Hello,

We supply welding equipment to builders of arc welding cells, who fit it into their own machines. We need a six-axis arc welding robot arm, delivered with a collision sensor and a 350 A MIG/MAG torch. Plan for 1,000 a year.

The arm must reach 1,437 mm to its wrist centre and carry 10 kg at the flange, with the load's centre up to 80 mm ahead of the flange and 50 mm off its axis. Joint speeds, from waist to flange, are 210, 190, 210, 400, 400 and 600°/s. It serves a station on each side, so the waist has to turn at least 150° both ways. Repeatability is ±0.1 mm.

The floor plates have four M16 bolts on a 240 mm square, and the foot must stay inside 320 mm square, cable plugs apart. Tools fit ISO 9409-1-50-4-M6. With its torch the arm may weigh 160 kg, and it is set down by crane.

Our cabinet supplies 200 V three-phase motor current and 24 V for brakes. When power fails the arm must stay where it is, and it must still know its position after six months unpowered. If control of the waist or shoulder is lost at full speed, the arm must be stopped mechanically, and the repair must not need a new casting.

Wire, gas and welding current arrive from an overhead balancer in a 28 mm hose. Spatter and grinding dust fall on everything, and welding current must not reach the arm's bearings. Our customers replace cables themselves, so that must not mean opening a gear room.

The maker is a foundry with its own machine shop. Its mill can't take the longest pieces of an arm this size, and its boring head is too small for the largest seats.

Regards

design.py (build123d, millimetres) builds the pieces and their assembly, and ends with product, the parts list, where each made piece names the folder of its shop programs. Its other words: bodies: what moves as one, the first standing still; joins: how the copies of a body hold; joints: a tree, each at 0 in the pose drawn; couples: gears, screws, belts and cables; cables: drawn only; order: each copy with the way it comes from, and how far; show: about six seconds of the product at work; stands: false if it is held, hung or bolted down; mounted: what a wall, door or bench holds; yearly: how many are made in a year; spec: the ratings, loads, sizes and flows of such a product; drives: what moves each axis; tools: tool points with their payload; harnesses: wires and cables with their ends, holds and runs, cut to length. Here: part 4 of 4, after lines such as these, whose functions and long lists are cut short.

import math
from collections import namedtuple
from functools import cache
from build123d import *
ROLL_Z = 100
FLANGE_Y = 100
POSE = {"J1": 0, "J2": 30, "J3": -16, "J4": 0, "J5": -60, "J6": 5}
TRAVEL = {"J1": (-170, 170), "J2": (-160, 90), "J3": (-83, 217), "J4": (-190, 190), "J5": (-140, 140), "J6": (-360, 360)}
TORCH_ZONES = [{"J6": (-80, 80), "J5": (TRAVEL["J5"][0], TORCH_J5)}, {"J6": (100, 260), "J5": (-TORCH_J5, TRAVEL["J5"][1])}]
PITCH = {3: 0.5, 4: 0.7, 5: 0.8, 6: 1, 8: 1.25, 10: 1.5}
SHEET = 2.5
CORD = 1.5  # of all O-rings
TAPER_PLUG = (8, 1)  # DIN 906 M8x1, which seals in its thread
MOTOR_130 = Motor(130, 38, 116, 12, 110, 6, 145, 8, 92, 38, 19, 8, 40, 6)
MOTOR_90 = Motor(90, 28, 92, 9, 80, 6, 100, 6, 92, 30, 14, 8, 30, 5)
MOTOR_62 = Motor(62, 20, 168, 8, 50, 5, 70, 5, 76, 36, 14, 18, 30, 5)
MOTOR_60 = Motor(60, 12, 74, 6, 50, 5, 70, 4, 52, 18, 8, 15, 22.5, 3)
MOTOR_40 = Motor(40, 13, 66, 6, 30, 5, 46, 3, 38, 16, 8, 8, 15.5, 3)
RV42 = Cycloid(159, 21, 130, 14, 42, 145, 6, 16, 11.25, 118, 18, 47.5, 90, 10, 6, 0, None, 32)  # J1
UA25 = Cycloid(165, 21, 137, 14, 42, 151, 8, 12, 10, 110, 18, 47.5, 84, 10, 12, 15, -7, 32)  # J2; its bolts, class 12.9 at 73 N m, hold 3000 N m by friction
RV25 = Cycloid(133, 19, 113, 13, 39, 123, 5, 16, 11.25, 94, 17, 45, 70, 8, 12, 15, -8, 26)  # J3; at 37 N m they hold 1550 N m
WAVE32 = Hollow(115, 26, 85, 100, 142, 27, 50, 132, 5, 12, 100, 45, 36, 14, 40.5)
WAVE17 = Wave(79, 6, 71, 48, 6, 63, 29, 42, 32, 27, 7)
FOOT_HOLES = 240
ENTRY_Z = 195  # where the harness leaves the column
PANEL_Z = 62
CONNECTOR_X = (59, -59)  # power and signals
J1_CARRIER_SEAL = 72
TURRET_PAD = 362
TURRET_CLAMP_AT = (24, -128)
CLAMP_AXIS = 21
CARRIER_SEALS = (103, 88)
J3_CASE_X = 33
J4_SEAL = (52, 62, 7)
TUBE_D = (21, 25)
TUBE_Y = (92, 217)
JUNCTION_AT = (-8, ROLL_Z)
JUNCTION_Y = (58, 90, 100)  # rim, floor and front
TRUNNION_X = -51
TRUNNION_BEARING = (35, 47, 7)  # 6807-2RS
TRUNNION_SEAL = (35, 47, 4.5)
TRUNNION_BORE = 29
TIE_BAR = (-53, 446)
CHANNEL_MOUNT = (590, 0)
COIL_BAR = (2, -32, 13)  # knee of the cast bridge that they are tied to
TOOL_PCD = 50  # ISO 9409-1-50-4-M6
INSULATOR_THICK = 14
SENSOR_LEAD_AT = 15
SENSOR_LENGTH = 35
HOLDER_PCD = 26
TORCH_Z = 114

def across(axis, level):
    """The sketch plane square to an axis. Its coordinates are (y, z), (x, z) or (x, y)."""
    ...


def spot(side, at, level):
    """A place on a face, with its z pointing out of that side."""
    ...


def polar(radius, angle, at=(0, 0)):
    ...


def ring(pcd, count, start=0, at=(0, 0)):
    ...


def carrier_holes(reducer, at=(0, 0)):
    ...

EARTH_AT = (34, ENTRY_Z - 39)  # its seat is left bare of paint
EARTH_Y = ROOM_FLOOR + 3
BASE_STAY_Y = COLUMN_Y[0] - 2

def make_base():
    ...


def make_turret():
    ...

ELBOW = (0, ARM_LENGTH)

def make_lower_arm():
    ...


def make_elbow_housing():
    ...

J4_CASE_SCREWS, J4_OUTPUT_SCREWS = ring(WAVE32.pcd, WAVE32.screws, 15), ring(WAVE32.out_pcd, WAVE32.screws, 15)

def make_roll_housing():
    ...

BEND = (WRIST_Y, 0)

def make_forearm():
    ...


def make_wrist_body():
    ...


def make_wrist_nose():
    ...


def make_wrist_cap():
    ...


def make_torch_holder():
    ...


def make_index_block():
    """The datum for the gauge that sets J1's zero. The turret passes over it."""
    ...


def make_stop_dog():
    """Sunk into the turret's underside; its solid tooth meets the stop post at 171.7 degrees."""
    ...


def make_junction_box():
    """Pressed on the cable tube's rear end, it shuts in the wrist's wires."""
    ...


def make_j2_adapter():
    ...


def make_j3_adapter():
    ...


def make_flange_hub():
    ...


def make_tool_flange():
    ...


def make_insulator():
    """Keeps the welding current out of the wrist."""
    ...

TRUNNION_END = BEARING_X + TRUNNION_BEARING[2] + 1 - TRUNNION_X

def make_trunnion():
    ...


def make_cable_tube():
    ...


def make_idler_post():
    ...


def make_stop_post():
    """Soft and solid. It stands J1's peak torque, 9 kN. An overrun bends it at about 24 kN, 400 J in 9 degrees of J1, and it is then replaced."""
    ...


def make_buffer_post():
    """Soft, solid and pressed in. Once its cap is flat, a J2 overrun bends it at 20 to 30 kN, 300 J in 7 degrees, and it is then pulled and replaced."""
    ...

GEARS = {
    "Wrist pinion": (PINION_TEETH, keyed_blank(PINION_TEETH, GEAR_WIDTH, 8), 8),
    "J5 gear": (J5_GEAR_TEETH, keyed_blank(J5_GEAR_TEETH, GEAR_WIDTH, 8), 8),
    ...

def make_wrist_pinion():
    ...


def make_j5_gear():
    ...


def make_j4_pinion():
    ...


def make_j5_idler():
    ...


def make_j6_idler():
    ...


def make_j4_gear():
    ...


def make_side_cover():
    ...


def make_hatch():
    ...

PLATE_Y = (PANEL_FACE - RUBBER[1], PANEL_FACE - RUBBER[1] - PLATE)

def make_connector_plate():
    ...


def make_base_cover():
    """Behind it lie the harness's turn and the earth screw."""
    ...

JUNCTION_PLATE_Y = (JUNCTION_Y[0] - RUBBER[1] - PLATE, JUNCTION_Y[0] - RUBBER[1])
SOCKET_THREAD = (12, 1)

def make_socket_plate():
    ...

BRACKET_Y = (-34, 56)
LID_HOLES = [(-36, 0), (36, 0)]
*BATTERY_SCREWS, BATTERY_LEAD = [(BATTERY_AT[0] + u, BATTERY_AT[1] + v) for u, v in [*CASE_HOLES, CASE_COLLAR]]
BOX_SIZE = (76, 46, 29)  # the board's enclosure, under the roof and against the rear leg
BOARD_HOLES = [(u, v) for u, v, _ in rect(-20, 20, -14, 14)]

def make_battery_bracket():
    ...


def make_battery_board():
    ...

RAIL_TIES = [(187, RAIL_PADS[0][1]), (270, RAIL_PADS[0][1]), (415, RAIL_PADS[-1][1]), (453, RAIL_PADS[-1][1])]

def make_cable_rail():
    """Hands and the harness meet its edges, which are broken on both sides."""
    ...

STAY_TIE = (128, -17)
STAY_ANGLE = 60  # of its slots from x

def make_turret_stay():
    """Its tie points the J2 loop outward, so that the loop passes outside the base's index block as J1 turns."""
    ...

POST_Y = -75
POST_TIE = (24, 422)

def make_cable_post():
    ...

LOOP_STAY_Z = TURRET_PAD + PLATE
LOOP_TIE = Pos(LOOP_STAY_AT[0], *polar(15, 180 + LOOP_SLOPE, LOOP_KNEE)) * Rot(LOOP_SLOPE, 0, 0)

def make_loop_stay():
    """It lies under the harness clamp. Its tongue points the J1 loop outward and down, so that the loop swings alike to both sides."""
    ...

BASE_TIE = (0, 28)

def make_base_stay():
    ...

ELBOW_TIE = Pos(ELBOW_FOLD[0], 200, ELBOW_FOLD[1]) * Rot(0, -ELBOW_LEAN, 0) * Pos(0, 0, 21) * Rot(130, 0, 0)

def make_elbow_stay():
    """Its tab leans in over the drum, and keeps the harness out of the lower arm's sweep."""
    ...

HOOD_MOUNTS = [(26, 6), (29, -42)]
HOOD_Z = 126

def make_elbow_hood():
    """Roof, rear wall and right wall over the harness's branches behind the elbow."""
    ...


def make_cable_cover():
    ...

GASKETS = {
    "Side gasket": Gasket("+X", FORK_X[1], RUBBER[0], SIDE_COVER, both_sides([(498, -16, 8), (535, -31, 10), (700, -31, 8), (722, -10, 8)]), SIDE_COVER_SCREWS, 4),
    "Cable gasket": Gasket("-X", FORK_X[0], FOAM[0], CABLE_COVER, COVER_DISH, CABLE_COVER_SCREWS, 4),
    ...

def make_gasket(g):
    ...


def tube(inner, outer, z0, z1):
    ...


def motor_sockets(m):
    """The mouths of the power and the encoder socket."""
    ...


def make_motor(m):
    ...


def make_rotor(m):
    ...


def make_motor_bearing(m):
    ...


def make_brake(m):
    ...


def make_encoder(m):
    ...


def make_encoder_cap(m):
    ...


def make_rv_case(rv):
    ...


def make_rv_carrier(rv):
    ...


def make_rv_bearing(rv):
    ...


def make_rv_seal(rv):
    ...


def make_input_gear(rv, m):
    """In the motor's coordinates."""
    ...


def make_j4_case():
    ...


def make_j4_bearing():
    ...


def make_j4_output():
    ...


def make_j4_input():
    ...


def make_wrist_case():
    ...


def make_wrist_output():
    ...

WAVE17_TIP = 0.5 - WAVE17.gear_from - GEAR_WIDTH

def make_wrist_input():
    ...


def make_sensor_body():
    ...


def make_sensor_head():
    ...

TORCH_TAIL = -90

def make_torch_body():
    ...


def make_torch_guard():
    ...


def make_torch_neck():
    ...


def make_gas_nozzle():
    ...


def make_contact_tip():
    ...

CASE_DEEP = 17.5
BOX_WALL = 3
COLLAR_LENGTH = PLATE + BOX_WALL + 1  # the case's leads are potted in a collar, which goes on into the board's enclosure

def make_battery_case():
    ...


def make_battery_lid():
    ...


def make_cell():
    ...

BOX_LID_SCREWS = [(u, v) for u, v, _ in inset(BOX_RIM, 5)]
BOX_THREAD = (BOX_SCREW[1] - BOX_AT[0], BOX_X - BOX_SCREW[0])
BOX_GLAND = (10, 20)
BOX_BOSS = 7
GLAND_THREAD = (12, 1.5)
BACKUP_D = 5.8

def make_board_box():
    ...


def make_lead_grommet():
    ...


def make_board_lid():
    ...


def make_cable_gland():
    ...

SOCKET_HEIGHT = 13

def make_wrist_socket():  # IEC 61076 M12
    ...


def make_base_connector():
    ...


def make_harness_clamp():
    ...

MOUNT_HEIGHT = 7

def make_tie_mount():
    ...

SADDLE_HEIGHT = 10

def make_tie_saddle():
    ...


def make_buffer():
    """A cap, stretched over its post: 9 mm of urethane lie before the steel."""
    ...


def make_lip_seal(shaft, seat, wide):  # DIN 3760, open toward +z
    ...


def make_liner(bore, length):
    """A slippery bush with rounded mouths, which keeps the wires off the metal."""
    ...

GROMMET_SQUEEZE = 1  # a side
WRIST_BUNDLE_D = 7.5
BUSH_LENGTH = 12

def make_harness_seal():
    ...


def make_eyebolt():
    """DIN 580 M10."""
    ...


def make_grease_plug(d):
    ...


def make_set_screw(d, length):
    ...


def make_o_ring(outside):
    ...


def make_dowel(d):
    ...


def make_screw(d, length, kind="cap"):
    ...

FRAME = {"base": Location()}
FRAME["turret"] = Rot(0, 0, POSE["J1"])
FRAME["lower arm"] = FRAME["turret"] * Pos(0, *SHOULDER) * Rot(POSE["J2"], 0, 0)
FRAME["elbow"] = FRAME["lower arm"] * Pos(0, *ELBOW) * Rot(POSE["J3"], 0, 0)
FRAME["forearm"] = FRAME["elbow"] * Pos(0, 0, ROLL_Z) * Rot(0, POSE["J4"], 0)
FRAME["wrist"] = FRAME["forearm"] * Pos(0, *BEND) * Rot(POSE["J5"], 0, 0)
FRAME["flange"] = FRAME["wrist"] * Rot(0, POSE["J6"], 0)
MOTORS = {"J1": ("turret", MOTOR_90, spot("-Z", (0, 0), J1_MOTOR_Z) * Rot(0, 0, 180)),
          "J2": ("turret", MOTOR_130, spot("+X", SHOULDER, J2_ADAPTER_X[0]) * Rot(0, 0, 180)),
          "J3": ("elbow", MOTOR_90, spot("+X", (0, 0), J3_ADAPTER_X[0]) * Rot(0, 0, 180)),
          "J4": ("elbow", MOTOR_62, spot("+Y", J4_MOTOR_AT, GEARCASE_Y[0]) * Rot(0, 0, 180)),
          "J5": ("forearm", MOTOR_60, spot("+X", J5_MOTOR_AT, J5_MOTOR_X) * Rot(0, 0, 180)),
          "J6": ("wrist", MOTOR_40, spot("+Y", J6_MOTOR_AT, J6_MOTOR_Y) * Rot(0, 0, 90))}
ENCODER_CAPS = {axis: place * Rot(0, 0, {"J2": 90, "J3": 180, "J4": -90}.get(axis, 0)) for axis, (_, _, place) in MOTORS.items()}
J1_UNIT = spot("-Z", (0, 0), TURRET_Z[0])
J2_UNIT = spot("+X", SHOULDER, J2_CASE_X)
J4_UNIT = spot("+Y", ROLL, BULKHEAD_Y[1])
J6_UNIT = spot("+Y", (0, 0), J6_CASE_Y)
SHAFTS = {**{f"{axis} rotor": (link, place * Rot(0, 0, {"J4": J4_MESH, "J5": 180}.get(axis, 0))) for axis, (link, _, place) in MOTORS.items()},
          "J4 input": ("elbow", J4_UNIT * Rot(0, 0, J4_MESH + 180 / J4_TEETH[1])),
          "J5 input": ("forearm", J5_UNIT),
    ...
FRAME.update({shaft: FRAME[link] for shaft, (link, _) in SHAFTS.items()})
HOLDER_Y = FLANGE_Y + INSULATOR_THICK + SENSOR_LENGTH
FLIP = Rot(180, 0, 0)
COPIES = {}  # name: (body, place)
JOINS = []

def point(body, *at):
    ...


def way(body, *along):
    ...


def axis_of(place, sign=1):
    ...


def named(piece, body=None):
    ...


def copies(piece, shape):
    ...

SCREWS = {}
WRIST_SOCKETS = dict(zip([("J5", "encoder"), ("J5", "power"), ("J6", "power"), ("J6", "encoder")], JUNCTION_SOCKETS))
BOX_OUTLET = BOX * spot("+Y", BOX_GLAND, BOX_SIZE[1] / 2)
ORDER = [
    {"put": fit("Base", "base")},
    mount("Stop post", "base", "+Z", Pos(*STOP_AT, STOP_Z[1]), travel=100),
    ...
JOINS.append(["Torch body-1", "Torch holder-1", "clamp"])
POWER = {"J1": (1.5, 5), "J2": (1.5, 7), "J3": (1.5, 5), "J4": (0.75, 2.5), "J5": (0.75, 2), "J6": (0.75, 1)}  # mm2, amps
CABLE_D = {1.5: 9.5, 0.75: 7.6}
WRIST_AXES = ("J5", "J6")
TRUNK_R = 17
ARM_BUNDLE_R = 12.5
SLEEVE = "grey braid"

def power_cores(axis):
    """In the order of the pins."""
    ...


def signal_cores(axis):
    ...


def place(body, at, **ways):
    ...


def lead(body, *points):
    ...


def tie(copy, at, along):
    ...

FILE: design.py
def motor_plugs(axis, plugs, exits=(None, None)):
    link, m, flange = MOTORS[axis]
    ends = {}
    for kind, piece, seat, mouth, plug, leaves in zip(("power", "encoder"), ("Motor", "Encoder cap"), (flange, ENCODER_CAPS[axis]), motor_sockets(m), plugs, exits):
        out = Plane(seat).x_dir
        ways = {"out": out, "row": out.cross(Vector(leaves or axis_of(seat))), **({"exit": leaves} if leaves else {})}
        ends[f"{axis} {kind}"] = {"on": named(f"{piece} {m.side}", link)[0], "by": plug, "keyed": f"coded for {axis}", "fitted_in_place": axis in WRIST_AXES,
                                  **place(link, (seat * Pos(*mouth)).position, **ways)}
    return ends


def junction_ends(outside):
    """The wrist harness ends in four sealed sockets on the junction box, and the arm's plugs into them."""
    ends, y = {}, JUNCTION_PLATE_Y[0]
    for (axis, kind), (x, z) in WRIST_SOCKETS.items():
        socket = named(f"Wrist {kind} socket")[WRIST_AXES.index(axis)]
        ends[f"{axis} {kind} socket"] = {**({"on": socket} if outside else {"on": "Socket plate-1", "drawn": socket, "fitted_in_place": True}),
                                         "by": "M12 power 6" if kind == "power" else "M12 8", "keyed": f"coded for {axis}",
                                         **place("elbow", (x, y - SOCKET_HEIGHT if outside else y + 7, z), out=(0, -1 if outside else 1, 0), row=(1, 0, 0))}
    return ends


def under_hood(axis, kind):
    """A run that turns back from the hood's rear tie to its socket."""
    (x, y), z, (r, length) = HOOD_MOUNTS[1], WRIST_SOCKETS[axis, kind][1], (26, 136) if kind == "power" else (29, 143)
    return ["hood 2", length, *lead("elbow", *[(*polar(r, -45 * k, (x - r, y - 4)), 105 + (z - 105) * k / 4) for k in range(1, 5)]), f"{axis} {kind} socket"]


def service_coil(axis, kind):
    """A tail that lets the socket plate be held 50 off the junction box, and lies in it as one loose turn."""
    (x, z), (y0, y1, _) = WRIST_SOCKETS[axis, kind], JUNCTION_Y
    start = math.degrees(math.atan2(z - JUNCTION_AT[1], x - JUNCTION_AT[0]))
    turn = [(polar(14, start + 60 * k, JUNCTION_AT), y0 + 8 + (y1 - y0 - 12) * k / 5) for k in range(1, 5)]
    return [f"{axis} {kind} socket", 92, *lead("elbow", *[(u, y, v) for (u, v), y in turn]), "bush"]


def cable(kind, d, start, end, cores, first=0):
    return {"kind": kind, "d": d, "from": start, "to": end, "cores": [[net, str(first + pin), str(pin), *rest] for pin, (net, *rest) in enumerate(cores, 1)]}


def axis_cables(k, axis):
    section, end = POWER[axis][0], " socket" * (axis in WRIST_AXES)
    return [cable(f"6x{section} robot cable 600 V", CABLE_D[section], "power", f"{axis} power{end}", power_cores(axis), 6 * k),
            cable("6x0.25 screened robot cable, twisted pairs", 5.8, "signal", f"{axis} encoder{end}", signal_cores(axis), 12 * k)]


def coil(*points):
    """Places round the J5 axis, from (x, radius, angle)."""
    return lead("forearm", *[(x, *polar(r, angle, BEND)) for x, r, angle in points])


ROUND_PLUGS = ("M17 6", "M12 8")
BACKUP_CORES = [[net, str(2 * k + pin), str(12 * k + 4 + pin), *rest] for k, axis in enumerate(MOTORS) for pin, (net, *rest) in enumerate(signal_cores(axis)[4:6], 1)]
ARM_HARNESS = {
    "name": "Arm", "after": "Elbow stay-1",
    "ends": {"power": {"on": "Connector plate-1", "drawn": "Base connector-1", "by": "heavy-duty 37", "amps": 16, "fitted_in_place": True, **place("base", (CONNECTOR_X[0], PLATE_Y[1] + 8, PANEL_Z), out=(0, 1, 0))},
             "signal": {"on": "Connector plate-1", "drawn": "Signal connector-1", "by": "heavy-duty 72", "amps": 10, "fitted_in_place": True, **place("base", (CONNECTOR_X[1], PLATE_Y[1] + 8, PANEL_Z), out=(0, 1, 0))},
             "earth": {**dict.fromkeys(("on", "after"), EARTH_SCREW["put"][0]), "by": "ring M6", **place("base", (EARTH_AT[0], EARTH_Y, EARTH_AT[1]), out=(0, 0, -1), row=(0, 1, 0))},
             "backup": {"board": "Battery board-1", "ref": "J2", "fitted_in_place": True},
             "jacket": {"by": "strip", "body": "turret", **place("turret", (BOX_OUTLET * Pos(0, 0, -10)).position, along=(0, 0, 1))},
             **motor_plugs("J1", ROUND_PLUGS, ((0, -0.2, -1), (0, 0.7, -0.7))),
             **motor_plugs("J2", ROUND_PLUGS, ((0, 0, -1), (0.6, -0.8, 0))),
             **motor_plugs("J3", ROUND_PLUGS, ((0.8, 0, 0.6), (0, 0, 1))),
             **motor_plugs("J4", ROUND_PLUGS, ((0, -0.5, -0.9), (1, 0, 0))),
             **junction_ends(True)},
    "holds": {"entry": {"by": "Harness seal-1", **place("base", (0, BASE_STAY_Y + 6, ENTRY_Z), along=(0, -1, 0))},
              "gland": {"by": "Cable gland-1", **place("turret", (BOX_OUTLET * Pos(0, 0, 7)).position, along=(0, 0, 1))},
              "sleeve end": place("turret", (BOX_OUTLET * Pos(0, 0, 24)).position, along=(0, 0, 1)),  # the gland grips the bare cable
              "base stay": tie("Base stay-1", (*BASE_TIE, ENTRY_Z), (0, -1, 0)),
              "loop stay": tie("Loop stay-1", (LOOP_TIE * Pos(0, 0, TRUNK_R)).position, Plane(LOOP_TIE).y_dir),
              "clamp": {"by": "Harness clamp-1", **place("turret", (*TURRET_CLAMP_AT, LOOP_STAY_Z + CLAMP_AXIS), along=(1, 0, 0))},
              "post": tie("Cable post-1", (POST_TIE[0], POST_Y + 10.5, POST_TIE[1]), (-1, 0, 0)),
              "waist fork": place("turret", (-56, -44, 394), along=(-0.6, 0.8, -0.15)),
              "turret stay": tie("Turret stay-1", (*STAY_TIE, TURRET_PAD + SHEET + ARM_BUNDLE_R), (*polar(1, STAY_ANGLE), 0)),
              **{f"rail {k}": tie("Cable rail-1", (x + SHEET + ARM_BUNDLE_R, 0, z), (0, 0, 1)) for k, (z, x) in enumerate(RAIL_TIES, 1)},
              "elbow stay": tie("Elbow stay-1", (ELBOW_TIE * Pos(ARM_BUNDLE_R, 0, 0)).position, Plane(ELBOW_TIE).y_dir),
              **{f"hood {k + 1}": {**tie(f"Tie saddle-{k + 1}", (*HOOD_MOUNTS[k], HOOD_Z - SHEET - SADDLE_HEIGHT - r), (0, -1, 0)), "after": "@hood"}
                 for k, r in enumerate((ARM_BUNDLE_R, 8.5))}},
    "runs": [{"via": ["power", 440, *lead("base", (74, -44, 70), (88, -4, 68), (86, 38, 26), (58, 92, 26), (4, 106, 34), (-4, 106, 100), (6, 120, 172)), "entry"], "cover": "ties"},
             {"via": ["signal", 420, *lead("base", (-78, -44, 74), (-92, -4, 70), (-90, 38, 24), (-62, 90, 22), (-30, 108, 44), (-32, 108, 104), (-26, 122, 176)), "entry"], "cover": "ties"},
             ["entry", 30, "base stay"],
             ["power", 390, *lead("base", (84, -46, 30), (72, 0, 24), (94, 44, 50), (56, 102, 48), (38, 112, 84), (38, 84, 112)), "earth"],
             {"via": ["base stay", 632, *lead("base", (0, -70, 180), (-10, -200, 190), (-30, -310, 250), (-34, -270, 330)), "loop stay"], "cover": SLEEVE},
             {"via": ["loop stay", 101, "clamp"], "cover": SLEEVE},
             {"via": ["clamp", 160, *lead("turret", (62, -120, 394), (74, -94, 412), (56, -70, 422)), "post"], "cover": "sleeve"},
             *[{"via": run, "cover": SLEEVE} for run in (
             ["post", 97, "waist fork"],
             ["waist fork", 73, "J1 power"],
             ["waist fork", 175, *lead("turret", (-88, -2, 390), (-84, 34, 412)), "J1 encoder"],
             ["waist fork", 150, *lead("turret", (-84, 0, 380), (-80, 42, 386)), "J2 power"],
             ["waist fork", 215, *lead("turret", (-66, 10, 384), (-64, 62, 374), (-76, 100, 372)), "J2 encoder"],
             ["waist fork", 125, *lead("turret", (-96, 2, 398)), "sleeve end"])],
             ["sleeve end", 17, "gland", 17, "jacket", 30, "backup"],
             {"via": ["clamp", 164, *lead("turret", (90, -100, 380)), "turret stay"], "cover": SLEEVE},
             {"via": ["turret stay", 720, *lead("turret", (166, 66, 368), (176, 166, 318), (186, 252, 352), (198, 232, 456), (176, 128, 520)), "rail 1"], "cover": SLEEVE},
             {"via": ["rail 1", 83, "rail 2"], "cover": SLEEVE},
             {"via": ["rail 2", 146, "rail 3", 38, "rail 4"], "cover": "braid"},
             {"via": ["rail 4", 640, *lead("elbow", (156, 12, -66), (160, 44, -38), (160, 125, -46), (155, 245, -72), (140, 330, -68), (118, 310, 16), (104, 246, 72)), "elbow stay"], "cover": SLEEVE},
             {"via": ["elbow stay", 250, *lead("elbow", (68, 140, 183), (54, 96, 178), (40, 66, 148), (31, 42, 114)), "hood 1"], "cover": SLEEVE},
             ["hood 1", 49, "hood 2"],
             *[under_hood(*socket) for socket in WRIST_SOCKETS],
             *[{"via": run, "cover": SLEEVE} for run in (
             ["hood 1", 180, *lead("elbow", (10, -36, 88), (-12, -64, 54)), "J3 power"],
             ["hood 1", 280, *lead("elbow", (4, -30, 86), (-44, -26, 62), (-82, 16, 60), (-104, 66, 44)), "J3 encoder"],
             ["hood 1", 222, *lead("elbow", (0, -32, 84), (-50, -42, 62), (-100, -48, 62)), "J4 power"],
             ["hood 1", 155, *lead("elbow", (8, -40, 84), (-16, -68, 48)), "J4 encoder"])]],
    "wires": [["PE", "power.37", "earth.1", "2.5 mm2 green-yellow"],
              *[[net, f"jacket.{pin}", f"backup.{pin}", f"0.14 mm2 {colour}", amps] for net, pin, _, colour, amps in BACKUP_CORES]],
    "cables": [*[each for k, axis in enumerate(MOTORS) for each in axis_cables(k, axis)],
               {"kind": "12x0.14 robot cable", "d": BACKUP_D, "from": "jacket", "to": "signal", "cores": BACKUP_CORES}]}

# Fine-stranded wires, and a screened twisted pair for each encoder's data, in a braid. They twist along the J4 axis, and spread J5's turn over a loose coil round its axis.
SMALL_PLUGS = ("Micro-Fit 2x3", "JST GH 7")
DATA_PINS = (3, 4, 7)  # the serial pair and its screen
J5_COIL = [(-66, 20, 90), (-65, 18, 45), (-62, 14, 0), (-56, 10, -50), (-46, 9, -105), (-35, 9, -160), (-25, 11, -215), (-19, 17, -270),
           *[(-14 + 3 * k, 22, -315 - 45 * k) for k in range(5)]]
WRIST_HARNESS = {
    "name": "Wrist", "after": "Elbow stay-1",
    "ends": {**junction_ends(False), **motor_plugs("J5", SMALL_PLUGS), **motor_plugs("J6", SMALL_PLUGS)},
    "holds": {"bush": {"by": "Tube bush-1", "after": "Tube bush-1", **place("elbow", (0, JUNCTION_Y[1] + BUSH_LENGTH / 2, ROLL_Z), along=(0, 1, 0))},
              "bar": tie("Forearm-1", (TIE_BAR[0] + 9, TIE_BAR[1], 0), (0, 1, 0)),
              "channel": tie("Tie mount-1", (TRUNNION_X - MOUNT_HEIGHT - 3.5, *CHANNEL_MOUNT), (0, 1, 0)),
              "coil": tie("Wrist body-1", (COIL_BAR[0], COIL_BAR[1] + 7, 2), (0, 0, 1))},
    "runs": [*[service_coil(*socket) for socket in WRIST_SOCKETS],
             {"via": ["bush", 375, *lead("elbow", (0, TUBE_Y[1] - 1, ROLL_Z)), "bar"], "cover": "braid"},
             ["bar", 60, "J5 power"],
             ["bar", 52, "J5 encoder"],
             {"via": ["bar", 150, *lead("forearm", (-44, 474, 10), (-58, 500, 6)), "channel", 280, *coil(*J5_COIL), "coil"], "cover": "braid"},
             ["coil", 37, "J6 power"],
             ["coil", 47, "J6 encoder"]],
    "wires": [[net, f"{axis} {kind} socket.{pin}", f"{axis} {kind}.{pin}", f"{size} {colour}", amps] for axis in WRIST_AXES
              for kind, size, cores in (("power", "AWG22 flex PTFE 600 V", power_cores), ("encoder", "AWG26 flex PTFE", signal_cores))
              for pin, (net, colour, amps) in enumerate(cores(axis), 1) if kind == "power" or pin not in DATA_PINS],
    "cables": [{"kind": "2x0.08 screened robot cable, twisted pair, FEP", "d": 2.4, "from": f"{axis} encoder socket", "to": f"{axis} encoder",
                "cores": [[net, str(pin), str(pin), *rest] for pin, (net, *rest) in enumerate(signal_cores(axis), 1) if pin in DATA_PINS]} for axis in WRIST_AXES]}

BATTERY_LEADS = {
    "name": "Battery", "after": "Battery case-1",
    "ends": {"cells": {"on": "Battery case-1", "by": "lead", **place("turret", (BATTERY_LEAD[0], BRACKET_Y[0] + COLLAR_LENGTH, BATTERY_LEAD[1]), out=(0, 1, 0))},
             "board": {"board": "Battery board-1", "ref": "J1"}},
    "runs": [["cells", 32, "board"]],
    "wires": [["BAT", "cells.1", "board.1", "AWG24 red", 0.01], ["GND", "cells.2", "board.2", "AWG24 black", 0.01]]}

# The sensor's switch is in the cabinet's 24 V stop chain; its lead goes on with the torch cable.
SENSOR_Y = FLANGE_Y + INSULATOR_THICK + SENSOR_LEAD_AT
TAIL_Y = HOLDER_Y + TORCH_TAIL
SENSOR_LEAD = {
    "name": "Sensor",
    "ends": {"sensor": {"on": "Sensor body-1", "by": "lead", **place("flange", (28, SENSOR_Y, 0), out=(1, 0, 0.8))},
             "onward": {"by": "open", "body": "flange", **place("flange", (18, TAIL_Y - 12, TORCH_Z + 2), out=(0, 1, 0))}},
    "holds": {"guard": {"by": "tape", "on": "Torch guard-1", **place("flange", (19, TAIL_Y + 30, TORCH_Z), along=(0, -1, 0))}},
    "runs": [["sensor", 150, *lead("flange", (42, SENSOR_Y + 6, 40), (28, SENSOR_Y + 4, 96)), "guard", 43, "onward"]],
    "cables": [{"kind": "2x0.25 white cable", "d": 4, "from": "sensor", "to": "onward", "cores": [["+24V", "1", "1", "brown", 0.02], ["STOP", "2", "2", "blue", 0.02]]}]}
HARNESSES = [ARM_HARNESS, WRIST_HARNESS, BATTERY_LEADS, SENSOR_LEAD]

# Wire, gas and welding current come in one bought hose package, which hangs from the cell's balancer.
TORCH_CABLE = [{"d": 28, "finish": "black rubber",
                "through": [[body, point(body, *at), way(body, *along)] for body, at, along in
                            [("flange", (0, TAIL_Y, TORCH_Z), (0, -1, 0)), ("wrist", (8, -45, TORCH_Z + 5), (0, -1, -0.2)),
                             ("forearm", (0, 596, 177), (0, -1, 0.45)), ("base", (0, 62, 1900), (0, -0.35, 1))]]}]

if __name__ == "__main__":
    assembly = Compound(children=[
        *copies("Base", make_base()),  # Base
        *copies("Stop post", make_stop_post()),  # Stop post
        *copies("Set screw", make_set_screw(6, 20)),  # Set screw
        *copies("Stop dog", make_stop_dog()),  # Stop dog
        *copies("Dowel 4", make_dowel(4)),  # Dowel 4
        *copies("Index block", make_index_block()),  # Index block
        *copies("Turret", make_turret()),  # Turret
        *copies("J1 reducer case", make_rv_case(RV42)),  # J1 reducer case
        *copies("J1 main bearing", make_rv_bearing(RV42)),  # J1 main bearing
        *copies("J1 lip seal", make_rv_seal(RV42)),  # J1 lip seal
        *copies("J1 carrier", make_rv_carrier(RV42)),  # J1 carrier
        *copies("O-ring 72", make_o_ring(72)),  # O-ring 72
        *copies("O-ring 130", make_o_ring(130)),  # O-ring 130
        *copies("J2 reducer case", make_rv_case(UA25)),  # J2 reducer case
        *copies("J2 main bearing", make_rv_bearing(UA25)),  # J2 main bearing
        *copies("J2 lip seal", make_rv_seal(UA25)),  # J2 lip seal
        *copies("J2 carrier", make_rv_carrier(UA25)),  # J2 carrier
        *copies("O-ring 137", make_o_ring(137)),  # O-ring 137
        *copies("Buffer", make_buffer()),  # Buffer
        *copies("Buffer post", make_buffer_post()),  # Buffer post
        *copies("Lower arm", make_lower_arm()),  # Lower arm
        *copies("O-ring 103", make_o_ring(103)),  # O-ring 103
        *copies("O-ring 88", make_o_ring(88)),  # O-ring 88
        *copies("J2 adapter", make_j2_adapter()),  # J2 adapter
        *copies("Grease plug 8", make_grease_plug(8)),  # Grease plug 8
        *copies("Taper plug", make_set_screw(TAPER_PLUG[0], 8)),  # Taper plug
        *copies("Motor 130", make_motor(MOTOR_130)),  # Motor 130
        *copies("Brake 130", make_brake(MOTOR_130)),  # Brake 130
        *copies("Encoder 130", make_encoder(MOTOR_130)),  # Encoder 130
        *copies("Encoder cap 130", make_encoder_cap(MOTOR_130)),  # Encoder cap 130
        *copies("Motor bearing 130", make_motor_bearing(MOTOR_130)),  # Motor bearing 130
        *copies("Rotor 130", make_rotor(MOTOR_130)),  # Rotor 130
        *copies("O-ring 110", make_o_ring(110)),  # O-ring 110
        *copies("J2 input gear", make_input_gear(UA25, MOTOR_130)),  # J2 input gear
        *copies("Motor 90", make_motor(MOTOR_90)),  # Motor 90
        *copies("Brake 90", make_brake(MOTOR_90)),  # Brake 90
        *copies("Encoder 90", make_encoder(MOTOR_90)),  # Encoder 90
        *copies("Encoder cap 90", make_encoder_cap(MOTOR_90)),  # Encoder cap 90
        *copies("Motor bearing 90", make_motor_bearing(MOTOR_90)),  # Motor bearing 90
        *copies("Rotor 90", make_rotor(MOTOR_90)),  # Rotor 90
        *copies("O-ring 80", make_o_ring(80)),  # O-ring 80
        *copies("J1 input gear", make_input_gear(RV42, MOTOR_90)),  # J1 input gear
        *copies("Eyebolt", make_eyebolt()),  # Eyebolt
        *copies("Elbow housing", make_elbow_housing()),  # Elbow housing
        *copies("Cable tube", make_cable_tube()),  # Cable tube
        *copies("Tube liner", make_liner(TUBE_D[0], 20)),  # Tube liner
        *copies("Tube bush", tube(WRIST_BUNDLE_D, TUBE_D[0] + 2 * GROMMET_SQUEEZE, 0, BUSH_LENGTH)),  # Tube bush
        *copies("J4 lip seal", make_lip_seal(*J4_SEAL)),  # J4 lip seal
        *copies("Junction box", make_junction_box()),  # Junction box
        *copies("Junction gasket", make_gasket(GASKETS["Junction gasket"])),  # Junction gasket
        *copies("Socket plate", make_socket_plate()),  # Socket plate
        *copies("Wrist power socket", make_wrist_socket()),  # Wrist power socket
        *copies("Wrist encoder socket", make_wrist_socket()),  # Wrist encoder socket
        *copies("J3 reducer case", make_rv_case(RV25)),  # J3 reducer case
        *copies("J3 main bearing", make_rv_bearing(RV25)),  # J3 main bearing
        *copies("J3 lip seal", make_rv_seal(RV25)),  # J3 lip seal
        *copies("J3 carrier", make_rv_carrier(RV25)),  # J3 carrier
        *copies("O-ring 113", make_o_ring(113)),  # O-ring 113
        *copies("J3 adapter", make_j3_adapter()),  # J3 adapter
        *copies("J3 input gear", make_input_gear(RV25, MOTOR_90)),  # J3 input gear
        *copies("Motor 62", make_motor(MOTOR_62)),  # Motor 62
        *copies("Brake 62", make_brake(MOTOR_62)),  # Brake 62
        *copies("Encoder 62", make_encoder(MOTOR_62)),  # Encoder 62
        *copies("Encoder cap 62", make_encoder_cap(MOTOR_62)),  # Encoder cap 62
        *copies("Motor bearing 62", make_motor_bearing(MOTOR_62)),  # Motor bearing 62
        *copies("Rotor 62", make_rotor(MOTOR_62)),  # Rotor 62
        *copies("O-ring 50", make_o_ring(50)),  # O-ring 50
        *copies("J4 pinion", make_j4_pinion()),  # J4 pinion
        *copies("Forearm", make_forearm()),  # Forearm
        *copies("Wrist body", make_wrist_body()),  # Wrist body
        *copies("Motor 40", make_motor(MOTOR_40)),  # Motor 40
        *copies("Brake 40", make_brake(MOTOR_40)),  # Brake 40
        *copies("Encoder 40", make_encoder(MOTOR_40)),  # Encoder 40
        *copies("Encoder cap 40", make_encoder_cap(MOTOR_40)),  # Encoder cap 40
        *copies("Motor bearing 40", make_motor_bearing(MOTOR_40)),  # Motor bearing 40

        *copies("Rotor 40", make_rotor(MOTOR_40)),  # Rotor 40
        *copies("O-ring 30", make_o_ring(30)),  # O-ring 30
        *copies("Wrist pinion", make_wrist_pinion()),  # Wrist pinion
        *copies("Idler post", make_idler_post()),  # Idler post
        *copies("J6 idler", make_j6_idler()),  # J6 idler
        *copies("Idler bearing outer", tube(12.6, 22, 0, 7)),  # Idler bearing outer
        *copies("Idler bearing inner", tube(8, 12.5, 0, 7)),  # Idler bearing inner
        *copies("Wrist nose", make_wrist_nose()),  # Wrist nose
        *copies("Wrist reducer case", make_wrist_case()),  # Wrist reducer case
        *copies("Wrist reducer output", make_wrist_output()),  # Wrist reducer output
        *copies("Wrist wave generator", make_wrist_input()),  # Wrist wave generator
        *copies("Flange hub", make_flange_hub()),  # Flange hub
        *copies("Tool flange", make_tool_flange()),  # Tool flange
        *copies("J5 gear", make_j5_gear()),  # J5 gear
        *copies("Tie mount", make_tie_mount()),  # Tie mount
        *copies("Trunnion bearing inner", tube(TRUNNION_BEARING[0], 39, 0, TRUNNION_BEARING[2])),  # Trunnion bearing inner
        *copies("Trunnion bearing outer", tube(39.1, TRUNNION_BEARING[1], 0, TRUNNION_BEARING[2])),  # Trunnion bearing outer
        *copies("Trunnion", make_trunnion()),  # Trunnion
        *copies("Trunnion seal", make_lip_seal(*TRUNNION_SEAL)),  # Trunnion seal
        *copies("Trunnion liner", make_liner(TRUNNION_BORE, TRUNNION_END + 4.5)),  # Trunnion liner
        *copies("Motor 60", make_motor(MOTOR_60)),  # Motor 60
        *copies("Brake 60", make_brake(MOTOR_60)),  # Brake 60
        *copies("Encoder 60", make_encoder(MOTOR_60)),  # Encoder 60
        *copies("Encoder cap 60", make_encoder_cap(MOTOR_60)),  # Encoder cap 60
        *copies("Motor bearing 60", make_motor_bearing(MOTOR_60)),  # Motor bearing 60
        *copies("Rotor 60", make_rotor(MOTOR_60)),  # Rotor 60
        *copies("J5 idler", make_j5_idler()),  # J5 idler
        *copies("Side gasket", make_gasket(GASKETS["Side gasket"])),  # Side gasket
        *copies("Side cover", make_side_cover()),  # Side cover
        *copies("Grease plug 4", make_grease_plug(4)),  # Grease plug 4
        *copies("J4 reducer case", make_j4_case()),  # J4 reducer case
        *copies("J4 cross roller ring", make_j4_bearing()),  # J4 cross roller ring
        *copies("J4 wave generator", make_j4_input()),  # J4 wave generator
        *copies("J4 reducer output", make_j4_output()),  # J4 reducer output
        *copies("Roll housing", make_roll_housing()),  # Roll housing
        *copies("J4 gear", make_j4_gear()),  # J4 gear
        *copies("Base stay", make_base_stay()),  # Base stay
        *copies("Connector plate", make_connector_plate()),  # Connector plate
        *copies("Base connector", make_base_connector()),  # Base connector
        *copies("Signal connector", make_base_connector()),  # Signal connector
        *copies("Base gasket", make_gasket(GASKETS["Base gasket"])),  # Base gasket
        *copies("Base cover", make_base_cover()),  # Base cover
        *copies("Panel gasket", make_gasket(GASKETS["Panel gasket"])),  # Panel gasket
        *copies("Harness seal", make_harness_seal()),  # Harness seal
        *copies("Battery bracket", make_battery_bracket()),  # Battery bracket
        *copies("Board box", make_board_box()),  # Board box
        *copies("Lead grommet", make_lead_grommet()),  # Lead grommet
        *copies("Board lid", make_board_lid()),  # Board lid
        *copies("Cable gland", make_cable_gland()),  # Cable gland
        *copies("Battery board", make_battery_board()),  # Battery board
        *copies("Turret stay", make_turret_stay()),  # Turret stay
        *copies("Cable post", make_cable_post()),  # Cable post
        *copies("Loop stay", make_loop_stay()),  # Loop stay
        *copies("Harness clamp", make_harness_clamp()),  # Harness clamp
        *copies("Battery case", make_battery_case()),  # Battery case
        *copies("Cell", make_cell()),  # Cell
        *copies("Battery lid", make_battery_lid()),  # Battery lid
        *copies("Cable rail", make_cable_rail()),  # Cable rail
        *copies("Elbow stay", make_elbow_stay()),  # Elbow stay
        *copies("Elbow hood", make_elbow_hood()),  # Elbow hood
        *copies("Tie saddle", make_tie_saddle()),  # Tie saddle
        *copies("Hatch gasket", make_gasket(GASKETS["Hatch gasket"])),  # Hatch gasket
        *copies("Hatch", make_hatch()),  # Hatch
        *copies("Cable gasket", make_gasket(GASKETS["Cable gasket"])),  # Cable gasket
        *copies("Cable cover", make_cable_cover()),  # Cable cover
        *copies("Cap gasket", make_gasket(GASKETS["Cap gasket"])),  # Cap gasket
        *copies("Wrist cap", make_wrist_cap()),  # Wrist cap
        *copies("Dowel 6", make_dowel(6)),  # Dowel 6
        *copies("Insulator", make_insulator()),  # Insulator
        *copies("Washer", tube(6.4, 12, 0, 1.6)),  # Washer
        *copies("Sensor body", make_sensor_body()),  # Sensor body
        *copies("Sensor head", make_sensor_head()),  # Sensor head
        *copies("Torch holder", make_torch_holder()),  # Torch holder
        *copies("Torch body", make_torch_body()),  # Torch body
        *copies("Torch guard", make_torch_guard()),  # Torch guard
        *copies("Torch neck", make_torch_neck()),  # Torch neck
        *copies("Gas nozzle", make_gas_nozzle()),  # Gas nozzle
        *copies("Contact tip", make_contact_tip()),  # Contact tip
        *copies("Screw M3x6", make_screw(3, 6)),  # Screw M3x6
        *copies("Button screw M3x8", make_screw(3, 8, "button")),  # Button screw M3x8
        *copies("Screw M3x8", make_screw(3, 8)),  # Screw M3x8
        *copies("Washer screw M3x8", make_screw(3, 8, "sems")),  # Washer screw M3x8
        *copies("Screw M3x10", make_screw(3, 10)),  # Screw M3x10
        *copies("Screw M3x12", make_screw(3, 12)),  # Screw M3x12
        *copies("Screw M3x25", make_screw(3, 25)),  # Screw M3x25
        *copies("Screw M4x8", make_screw(4, 8)),  # Screw M4x8
        *copies("Hex bolt M4x8", make_screw(4, 8, "hex")),  # Hex bolt M4x8
        *copies("Screw M4x10", make_screw(4, 10)),  # Screw M4x10
        *copies("Screw M4x12", make_screw(4, 12)),  # Screw M4x12
        *copies("Screw M4x16", make_screw(4, 16)),  # Screw M4x16
        *copies("Screw M4x20", make_screw(4, 20)),  # Screw M4x20
        *copies("Button screw M5x8", make_screw(5, 8, "button")),  # Button screw M5x8
        *copies("Screw M5x10", make_screw(5, 10)),  # Screw M5x10
        *copies("Screw M5x12", make_screw(5, 12)),  # Screw M5x12
        *copies("Washer screw M5x12", make_screw(5, 12, "sems")),  # Washer screw M5x12
        *copies("Screw M5x16", make_screw(5, 16)),  # Screw M5x16
        *copies("Screw M5x20", make_screw(5, 20)),  # Screw M5x20
        *copies("Screw M5x25", make_screw(5, 25)),  # Screw M5x25
        *copies("Screw M5x30", make_screw(5, 30)),  # Screw M5x30
        *copies("Screw M5x35", make_screw(5, 35)),  # Screw M5x35
        *copies("Screw M6x10", make_screw(6, 10)),  # Screw M6x10
        *copies("Screw M6x12", make_screw(6, 12)),  # Screw M6x12
        *copies("Button screw M6x16", make_screw(6, 16, "button")),  # Button screw M6x16
        *copies("Screw M6x16", make_screw(6, 16)),  # Screw M6x16
        *copies("Screw M6x18", make_screw(6, 18)),  # Screw M6x18
        *copies("Screw M6x25", make_screw(6, 25)),  # Screw M6x25
        *copies("Screw M6x30", make_screw(6, 30)),  # Screw M6x30
        *copies("Screw M6x35", make_screw(6, 35)),  # Screw M6x35
        *copies("Screw M6x55", make_screw(6, 55)),  # Screw M6x55
        *copies("Screw M8x20", make_screw(8, 20)),  # Screw M8x20
        *copies("Screw M8x25", make_screw(8, 25)),  # Screw M8x25
        *copies("Screw M8x30", make_screw(8, 30)),  # Screw M8x30
        *copies("Screw M8x65", make_screw(8, 65)),  # Screw M8x65
        *copies("Screw M10x50", make_screw(10, 50)),  # Screw M10x50
        *copies("Screw M10x70", make_screw(10, 70)),  # Screw M10x70
    ])

YELLOW = "#f2d21b paint"
MADE = {"Base": ("cast iron", "#45484a paint"), **dict.fromkeys(["Turret", "Lower arm"], ("ductile iron", YELLOW)),
        **dict.fromkeys(["Elbow housing", "Roll housing", "Forearm", "Wrist body"], ("aluminium A356", YELLOW)),
        **dict.fromkeys(["Wrist nose", "Wrist cap"], ("aluminium 6061-T6", YELLOW)),
        **dict.fromkeys(["J2 adapter", "Torch holder", "Cable tube", "Junction box"], ("aluminium 6061-T6", "aluminium")), "J3 adapter": ("aluminium 6061-T6", "black paint"),
        **dict.fromkeys(["Tool flange", "Flange hub", "Trunnion", "Idler post", "Index block"], ("steel C45", "blackened steel")),
        **dict.fromkeys(["Stop post", "Buffer post"], ("structural steel S355", "blackened steel")), "Stop dog": ("alloy steel 42CrMo4", "blackened steel"),
        **dict.fromkeys(GEARS, ("alloy steel 42CrMo4", "steel")),
        **dict.fromkeys(["Side cover", "Hatch"], ("aluminium 5052-H32", YELLOW)),
        **dict.fromkeys(["Battery bracket", "Cable rail", "Turret stay", "Loop stay", "Elbow stay", "Cable post"], ("structural steel S355", YELLOW)),
        **dict.fromkeys(["Connector plate", "Base cover", "Socket plate", "Base stay", "Elbow hood"], ("structural steel S355", "#2b2b2e paint")),
        **dict.fromkeys(GASKETS, ("rubber NBR", "black rubber")), "Cable gasket": ("foam", "black rubber"),
        "Insulator": ("phenolic laminate", "#3a2420 plastic"), "Cable cover": ("PC-ABS V0", "#f2d21b plastic"), "Battery board": ("FR4", "green plastic")}
MOTOR_NAMES = {130: ("2.5 kW, 8 Nm at stall, 5000 rpm at most", 9200), 90: ("1 kW, 4 Nm at stall, 5000 rpm at most", 4600), 62: ("0.5 kW, 1.2 Nm at stall, 6000 rpm at most", 2400),
               60: ("0.2 kW, 0.64 Nm, 6000 rpm at most", 1300), 40: ("0.1 kW, 0.32 Nm, 6000 rpm at most", 600)}
WAVE32_NAME, WAVE17_NAME = "hollow strain wave reducer, size 32, 30:1", "strain wave reducer, high-torque size 17, 50:1"
RED = "#c8202e plastic"


def threads(d, points, start, end, male=False, fine=0, axis="Z"):
    ends = lambda at: {word: list(across(axis, level).from_local_coords(at)) for word, level in (("from", start), ("to", end))}
    return {"threads": [{"male": male, "d": d, "pitch": fine or PITCH[d], **ends(at)} for at in points]}


def box_threads():
    side, deep = BOX_SIZE[1] / 2, BOX_SIZE[2]
    return [each for kind in (threads(3, BOARD_HOLES, BOX_BOSS, 1), threads(3, BOX_LID_SCREWS, deep, deep - 8), threads(4, [BOX_THREAD], -side, 8 - side, axis="Y"),
                              threads(GLAND_THREAD[0], [BOX_GLAND], side, side - BOX_WALL, fine=GLAND_THREAD[1], axis="Y")) for each in kind["threads"]]


def bought(name, grams, finish="steel", **more):
    return {"bought": name, "grams": round(grams), "finish": finish, **more}


def motor_pieces(m):
    rating, grams = MOTOR_NAMES[m.side]
    name = f"AC servo motor 200 V {rating}, with shaft seal, 24 V brake and absolute encoder"
    return {f"Motor {m.side}": bought(name, 0.56 * grams, "black paint", **(threads(m.screw, ring(m.pcd, 4, 45), 0, -m.flange - 3) if m is MOTOR_60 else {})),
            f"Rotor {m.side}": bought(name, 0.22 * grams, **threads(m.end_screw, [(0, 0)], m.tip, m.tip - 3 * m.end_screw)),
            f"Brake {m.side}": bought(name, 0.16 * grams), f"Motor bearing {m.side}": bought(name, 0.015 * grams),
            f"Encoder {m.side}": bought(name, 0.02 * grams, "green plastic"),
            f"Encoder cap {m.side}": bought(name, 0.01 * grams, RED if m.side > 60 else "black plastic")}


def reducer_pieces(axis, rv, name, grams):
    tapped = threads(rv.bolt, carrier_holes(rv), rv.face, rv.face - 18) if rv.head_z is None else {}
    return {f"{axis} reducer case": bought(name, 0.34 * grams, "blackened steel"), f"{axis} main bearing": bought(name, 0.02 * grams), f"{axis} lip seal": bought(name, 20, "black rubber"),
            f"{axis} carrier": bought(name, 0.59 * grams, **tapped), f"{axis} input gear": bought(name, 0.025 * grams)}


def screw_piece(d, length, kind):
    if kind == "sems":
        return bought(f"socket screw M{d}x{length} with captive washer and locking patch", d - 2, "blackened steel", **threads(d, [(0, 0)], 0, -length, True))
    return {"bought": f"{dict(cap='ISO4762', button='ISO7380', hex='ISO4017')[kind]} M{d}x{length}" + " 12.9" * (d >= 8), "finish": "zinc steel" if kind == "hex" else "blackened steel"}


def hinge(name, on, moves, place, **more):
    return {"name": name, "type": "hinge", "on": on, "moves": moves, "at": point(on, *place.position), "axis": way(on, *axis_of(place)), **more}


def from_pose(ranges):
    return {axis: [end - POSE[axis] for end in ends] for axis, ends in ranges.items()}


def couple(follows, drive, ratio, follower, driver, **more):
    """follower and driver: (piece, body)."""
    return {"follows": follows, "drive": drive, "ratio": ratio, "between": named(*follower)[-1:] + named(*driver)[-1:], **more}


def mesh(follows, gear, drive, pinion, sign=-1):
    return couple(follows, drive, sign * GEARS[pinion][0] / GEARS[gear][0], (gear, follows), (pinion, drive))


AXES = [("J1", "base", "turret", J1_UNIT * FLIP), ("J2", "turret", "lower arm", J2_UNIT), ("J3", "lower arm", "elbow", spot("+X", ELBOW, J3_CASE_X)),
        ("J4", "elbow", "forearm", J4_UNIT * Pos(0, 0, 30)), ("J5", "forearm", "wrist", spot("+X", BEND, 0)), ("J6", "wrist", "flange", J6_UNIT * Pos(0, 0, 23))]
# N m without end, N m at peak, and degrees a second, at each joint
RATINGS = {"J1": (400, 900, 210), "J2": (500, 1250, 190), "J3": (245, 500, 210), "J4": (27, 50, 400), "J5": (22, 44, 400), "J6": (10, 30, 600)}
# A seam at the left station, a seam at the right one, and home.
CYCLE = [((74, -15, -21, 14, 49, 8), 0.8, False), ((76, -21, -29, 15, 62, 10), 0.3, False), ((87, -18, -34, 13, 68, 8), 0.6, True), ((99, -19, -36, 11, 75, 6), 0.6, True),
         ((98, -9, -24, 9, 54, 4), 0.3, False), ((0, -20, 10, 50, 10, -70), 0.7, False), ((-74, -15, -21, -14, 49, -18), 0.7, False), ((-76, -21, -29, -15, 62, -20), 0.3, False),
         ((-87, -18, -34, -13, 68, -18), 0.6, True), ((-99, -19, -36, -11, 75, -16), 0.6, True), ((-98, -9, -24, -9, 54, -14), 0.3, False), ((0, 0, 0, 0, 0, 0), 0.9, False)]

product = {
    "name": "Six-axis arc welding robot",
    "yearly": 1000,
    "pieces": {
        **{name: {"folder": name.lower().replace(" ", "_"), "material": material, "finish": finish} for name, (material, finish) in MADE.items()},
        **{name: piece for _, m, _ in MOTORS.values() for name, piece in motor_pieces(m).items()},
        **reducer_pieces("J1", RV42, "cycloidal reducer RV-42N, 412 Nm, 126:1", 6300),
        **reducer_pieces("J2", UA25, "cycloidal reducer UA25, 500 Nm, 145:1", 6500),
        **reducer_pieces("J3", RV25, "cycloidal reducer RV-25N, 245 Nm, 126:1", 3800),
        "J4 reducer case": bought(WAVE32_NAME, 1350, **threads(WAVE32.screw, J4_CASE_SCREWS, 0, 12)),
        "J4 cross roller ring": bought(WAVE32_NAME, 180),
        "J4 reducer output": bought(WAVE32_NAME, 1300, "blackened steel"),
        "J4 wave generator": bought(WAVE32_NAME, 570, **threads(3, ring(WAVE32.shaft_pcd, 4), -WAVE32.tail, 9 - WAVE32.tail)),
        "Wrist reducer case": bought(WAVE17_NAME, 430, "blackened steel"),
        "Wrist reducer output": bought(WAVE17_NAME, 190, **threads(5, ring(WAVE17.out_pcd, 6), WAVE17.face, WAVE17.face - 11)),
        "Wrist wave generator": bought(WAVE17_NAME, 80, **threads(3, [(0, 0)], WAVE17_TIP, WAVE17_TIP + 9)),
        "Idler bearing inner": {"bought": "BEARING 608"}, "Idler bearing outer": {"bought": "BEARING 608"},
        "Trunnion bearing inner": bought("sealed ball bearing 6807-2RS", 12), "Trunnion bearing outer": bought("sealed ball bearing 6807-2RS", 17),
        **{piece: bought("lip seal DIN 3760 {:g}x{:g}x{:g}, FKM".format(*size), 12, "black rubber", material="rubber FKM") for piece, size in (("J4 lip seal", J4_SEAL), ("Trunnion seal", TRUNNION_SEAL))},
        **{piece: bought(f"snap bushing for a {d} hole, polyamide", 3, "white plastic") for piece, d in (("Tube liner", TUBE_D[0]), ("Trunnion liner", TRUNNION_BORE))},
        "Tube bush": bought("split cable grommet, NBR", 4, "black rubber", material="rubber NBR"),
        "Lead grommet": bought("cable grommet, NBR", 1, "black rubber", material="rubber NBR"),
        "Harness seal": bought("split multi-cable grommet, NBR, IP65", 18, "black rubber", material="rubber NBR"),
        **{f"O-ring {seat}": {"bought": f"ORING {seat - 2 * CORD:g}x{CORD}"}
           for seat in (RV42.spigot_d, UA25.spigot_d, RV25.spigot_d, J1_CARRIER_SEAL, *CARRIER_SEALS, MOTOR_130.pilot, MOTOR_90.pilot, MOTOR_62.pilot, MOTOR_40.pilot)},
        "Sensor body": bought("torch collision sensor 24 V", 350, "aluminium"),
        "Sensor head": bought("torch collision sensor 24 V", 150, "#b83a50 paint", **threads(5, ring(HOLDER_PCD, 4, 45), SENSOR_LENGTH, SENSOR_LENGTH - 11)),
        **{piece: bought("robot MIG/MAG torch 350 A, gas cooled, 45 degree neck", grams, finish) for piece, grams, finish in
           [("Torch body", 450, "aluminium"), ("Torch guard", 150, "black rubber"), ("Torch neck", 400, "black plastic"), ("Gas nozzle", 90, "steel"), ("Contact tip", 25, "copper")]},
        "Battery case": bought("battery case for four AA cells, 6 V, with leads and brass inserts", 50, "black plastic", **threads(4, LID_HOLES, CASE_DEEP, CASE_DEEP - 8)),
        "Battery lid": bought("lid of the battery case", 20, "black plastic"),
        "Cell": {"bought": "CELL AA"},
        "Board box": bought("die-cast enclosure 76 x 46 x 33, IP65", 75, "black paint", threads=box_threads()),
        "Board lid": bought("lid of the enclosure, with its seal", 25, "black paint"),
        "Cable gland": bought("cable gland M12x1.5, IP68", 5, "black plastic", **threads(GLAND_THREAD[0], [(0, 0)], 0, -6, True, GLAND_THREAD[1])),
        "Base connector": bought("heavy-duty modular panel connector with gasket, size 16B, IP65, 400 V: 3 poles 40 A, 33 poles 16 A and earth", 380, "grey paint"),
        "Signal connector": bought("heavy-duty panel connector with gasket, size 16B, IP65, 72 poles, 250 V 10 A", 380, "grey paint"),
        **{f"Wrist {kind} socket": bought(f"M12 panel socket with crimp contacts, IP67, {poles}", 18, **threads(SOCKET_THREAD[0], [(0, 0)], 0, -7, True, SOCKET_THREAD[1]))
           for kind, poles in (("power", "5 poles and earth, 630 V 8 A"), ("encoder", "8 poles, screened"))},
        "Harness clamp": bought("hinged cable clamp, polyamide", 35, "black plastic"),
        "Tie mount": bought("cable tie mount, polyamide", 1, "white plastic"),
        "Tie saddle": bought("cable tie mount with brass insert M4, polyamide", 3, "white plastic", **threads(4, [(0, 0)], 0, 6.5)),
        "Buffer": bought("urethane buffer cap 36 x 18", 17, "black rubber", material="rubber"),
        "Eyebolt": bought("eyebolt DIN 580 M10", 110, "zinc steel", **threads(10, [(0, 0)], 0, -17, True)),
        **{f"Grease plug {d}": bought(f"sealing plug M{d}", d - 3, "blackened steel", **threads(d, [(0, 0)], 0, -d, True)) for d in (4, 8)},
        "Washer": {"bought": "ISO7089 M6"}, "Dowel 4": {"bought": "ISO2338 4x12"}, "Dowel 6": {"bought": "ISO2338 6x12"},
        "Taper plug": bought("taper plug DIN 906 M8x1, with thread sealant", 2, "blackened steel", **threads(TAPER_PLUG[0], [(0, 0)], 0, -8, True, TAPER_PLUG[1])),
        "Set screw": {"bought": "ISO4026 M6x20", "finish": "blackened steel"},
        **{name: screw_piece(*size) for name, size in SCREWS.items()}},
    "bodies": {body: [name for name, (on, _) in COPIES.items() if on == body] for body in FRAME},
    "joins": JOINS,
    "joints": [*[hinge(*axis, range=from_pose(TRAVEL)[axis[0]], **({"range_with_torch": [from_pose(zone) for zone in TORCH_ZONES]} if axis[0] == "J5" else {})) for axis in AXES],
               *[hinge(shaft, link, shaft, place) for shaft, (link, place) in SHAFTS.items()]],
    "couples": [
        couple("J1 rotor", "J1", 126, ("J1 input gear",), ("J1 carrier",), unit=True),
        couple("J2 rotor", "J2", 145, ("J2 input gear",), ("J2 carrier",), unit=True),
        couple("J3 rotor", "J3", -126, ("J3 input gear",), ("J3 carrier",), unit=True),
        couple("J4 input", "J4", -30, ("J4 wave generator",), ("J4 reducer output",), unit=True),
        mesh("J4 rotor", "J4 pinion", "J4 input", "J4 gear"),
        couple("J5 input", "J5", 50, ("Wrist wave generator", "J5 input"), ("Wrist reducer output", "wrist"), unit=True),
        mesh("J5 front idler", "J5 idler", "J5 input", "J5 gear", 1),
        mesh("J5 rear idler", "J5 idler", "J5 front idler", "J5 idler"),
        mesh("J5 rotor", "Wrist pinion", "J5 rear idler", "J5 idler"),
        couple("J6 input", "J6", -50, ("Wrist wave generator", "J6 input"), ("Wrist reducer output", "flange"), unit=True),
        mesh("J6 idler", "J6 idler", "J6 input", "Wrist pinion"),
        mesh("J6 rotor", "Wrist pinion", "J6 idler", "J6 idler")],
    "drives": [{"joint": axis, "by": named(f"Motor {m.side}", link) + named(f"Rotor {m.side}", f"{axis} rotor"),
                **dict(zip(("rated", "peak", "speed"), RATINGS[axis])), "brake": True} for axis, (link, m, _) in MOTORS.items()],
    "tools": [{"on": "Tool flange-1", "at": point("flange", 0, FLANGE_Y, 0), "payload_kg": 10}],
    "harnesses": HARNESSES,
    "cables": TORCH_CABLE,
    "order": ORDER,
    "show": [{"move": dict(zip(POSE, angles)), "seconds": seconds, "steady": welding} for angles, seconds, welding in CYCLE],
    "stands": False,
    "mounted": ["Base-1"],
    "spec": {"volts": 200, "mates": [["Tool flange-1", f"PCD {TOOL_PCD}"], ["Base-1", f"holes {FOOT_HOLES}"]], "grams": 132500}}  # 130 kg of robot, and the tool
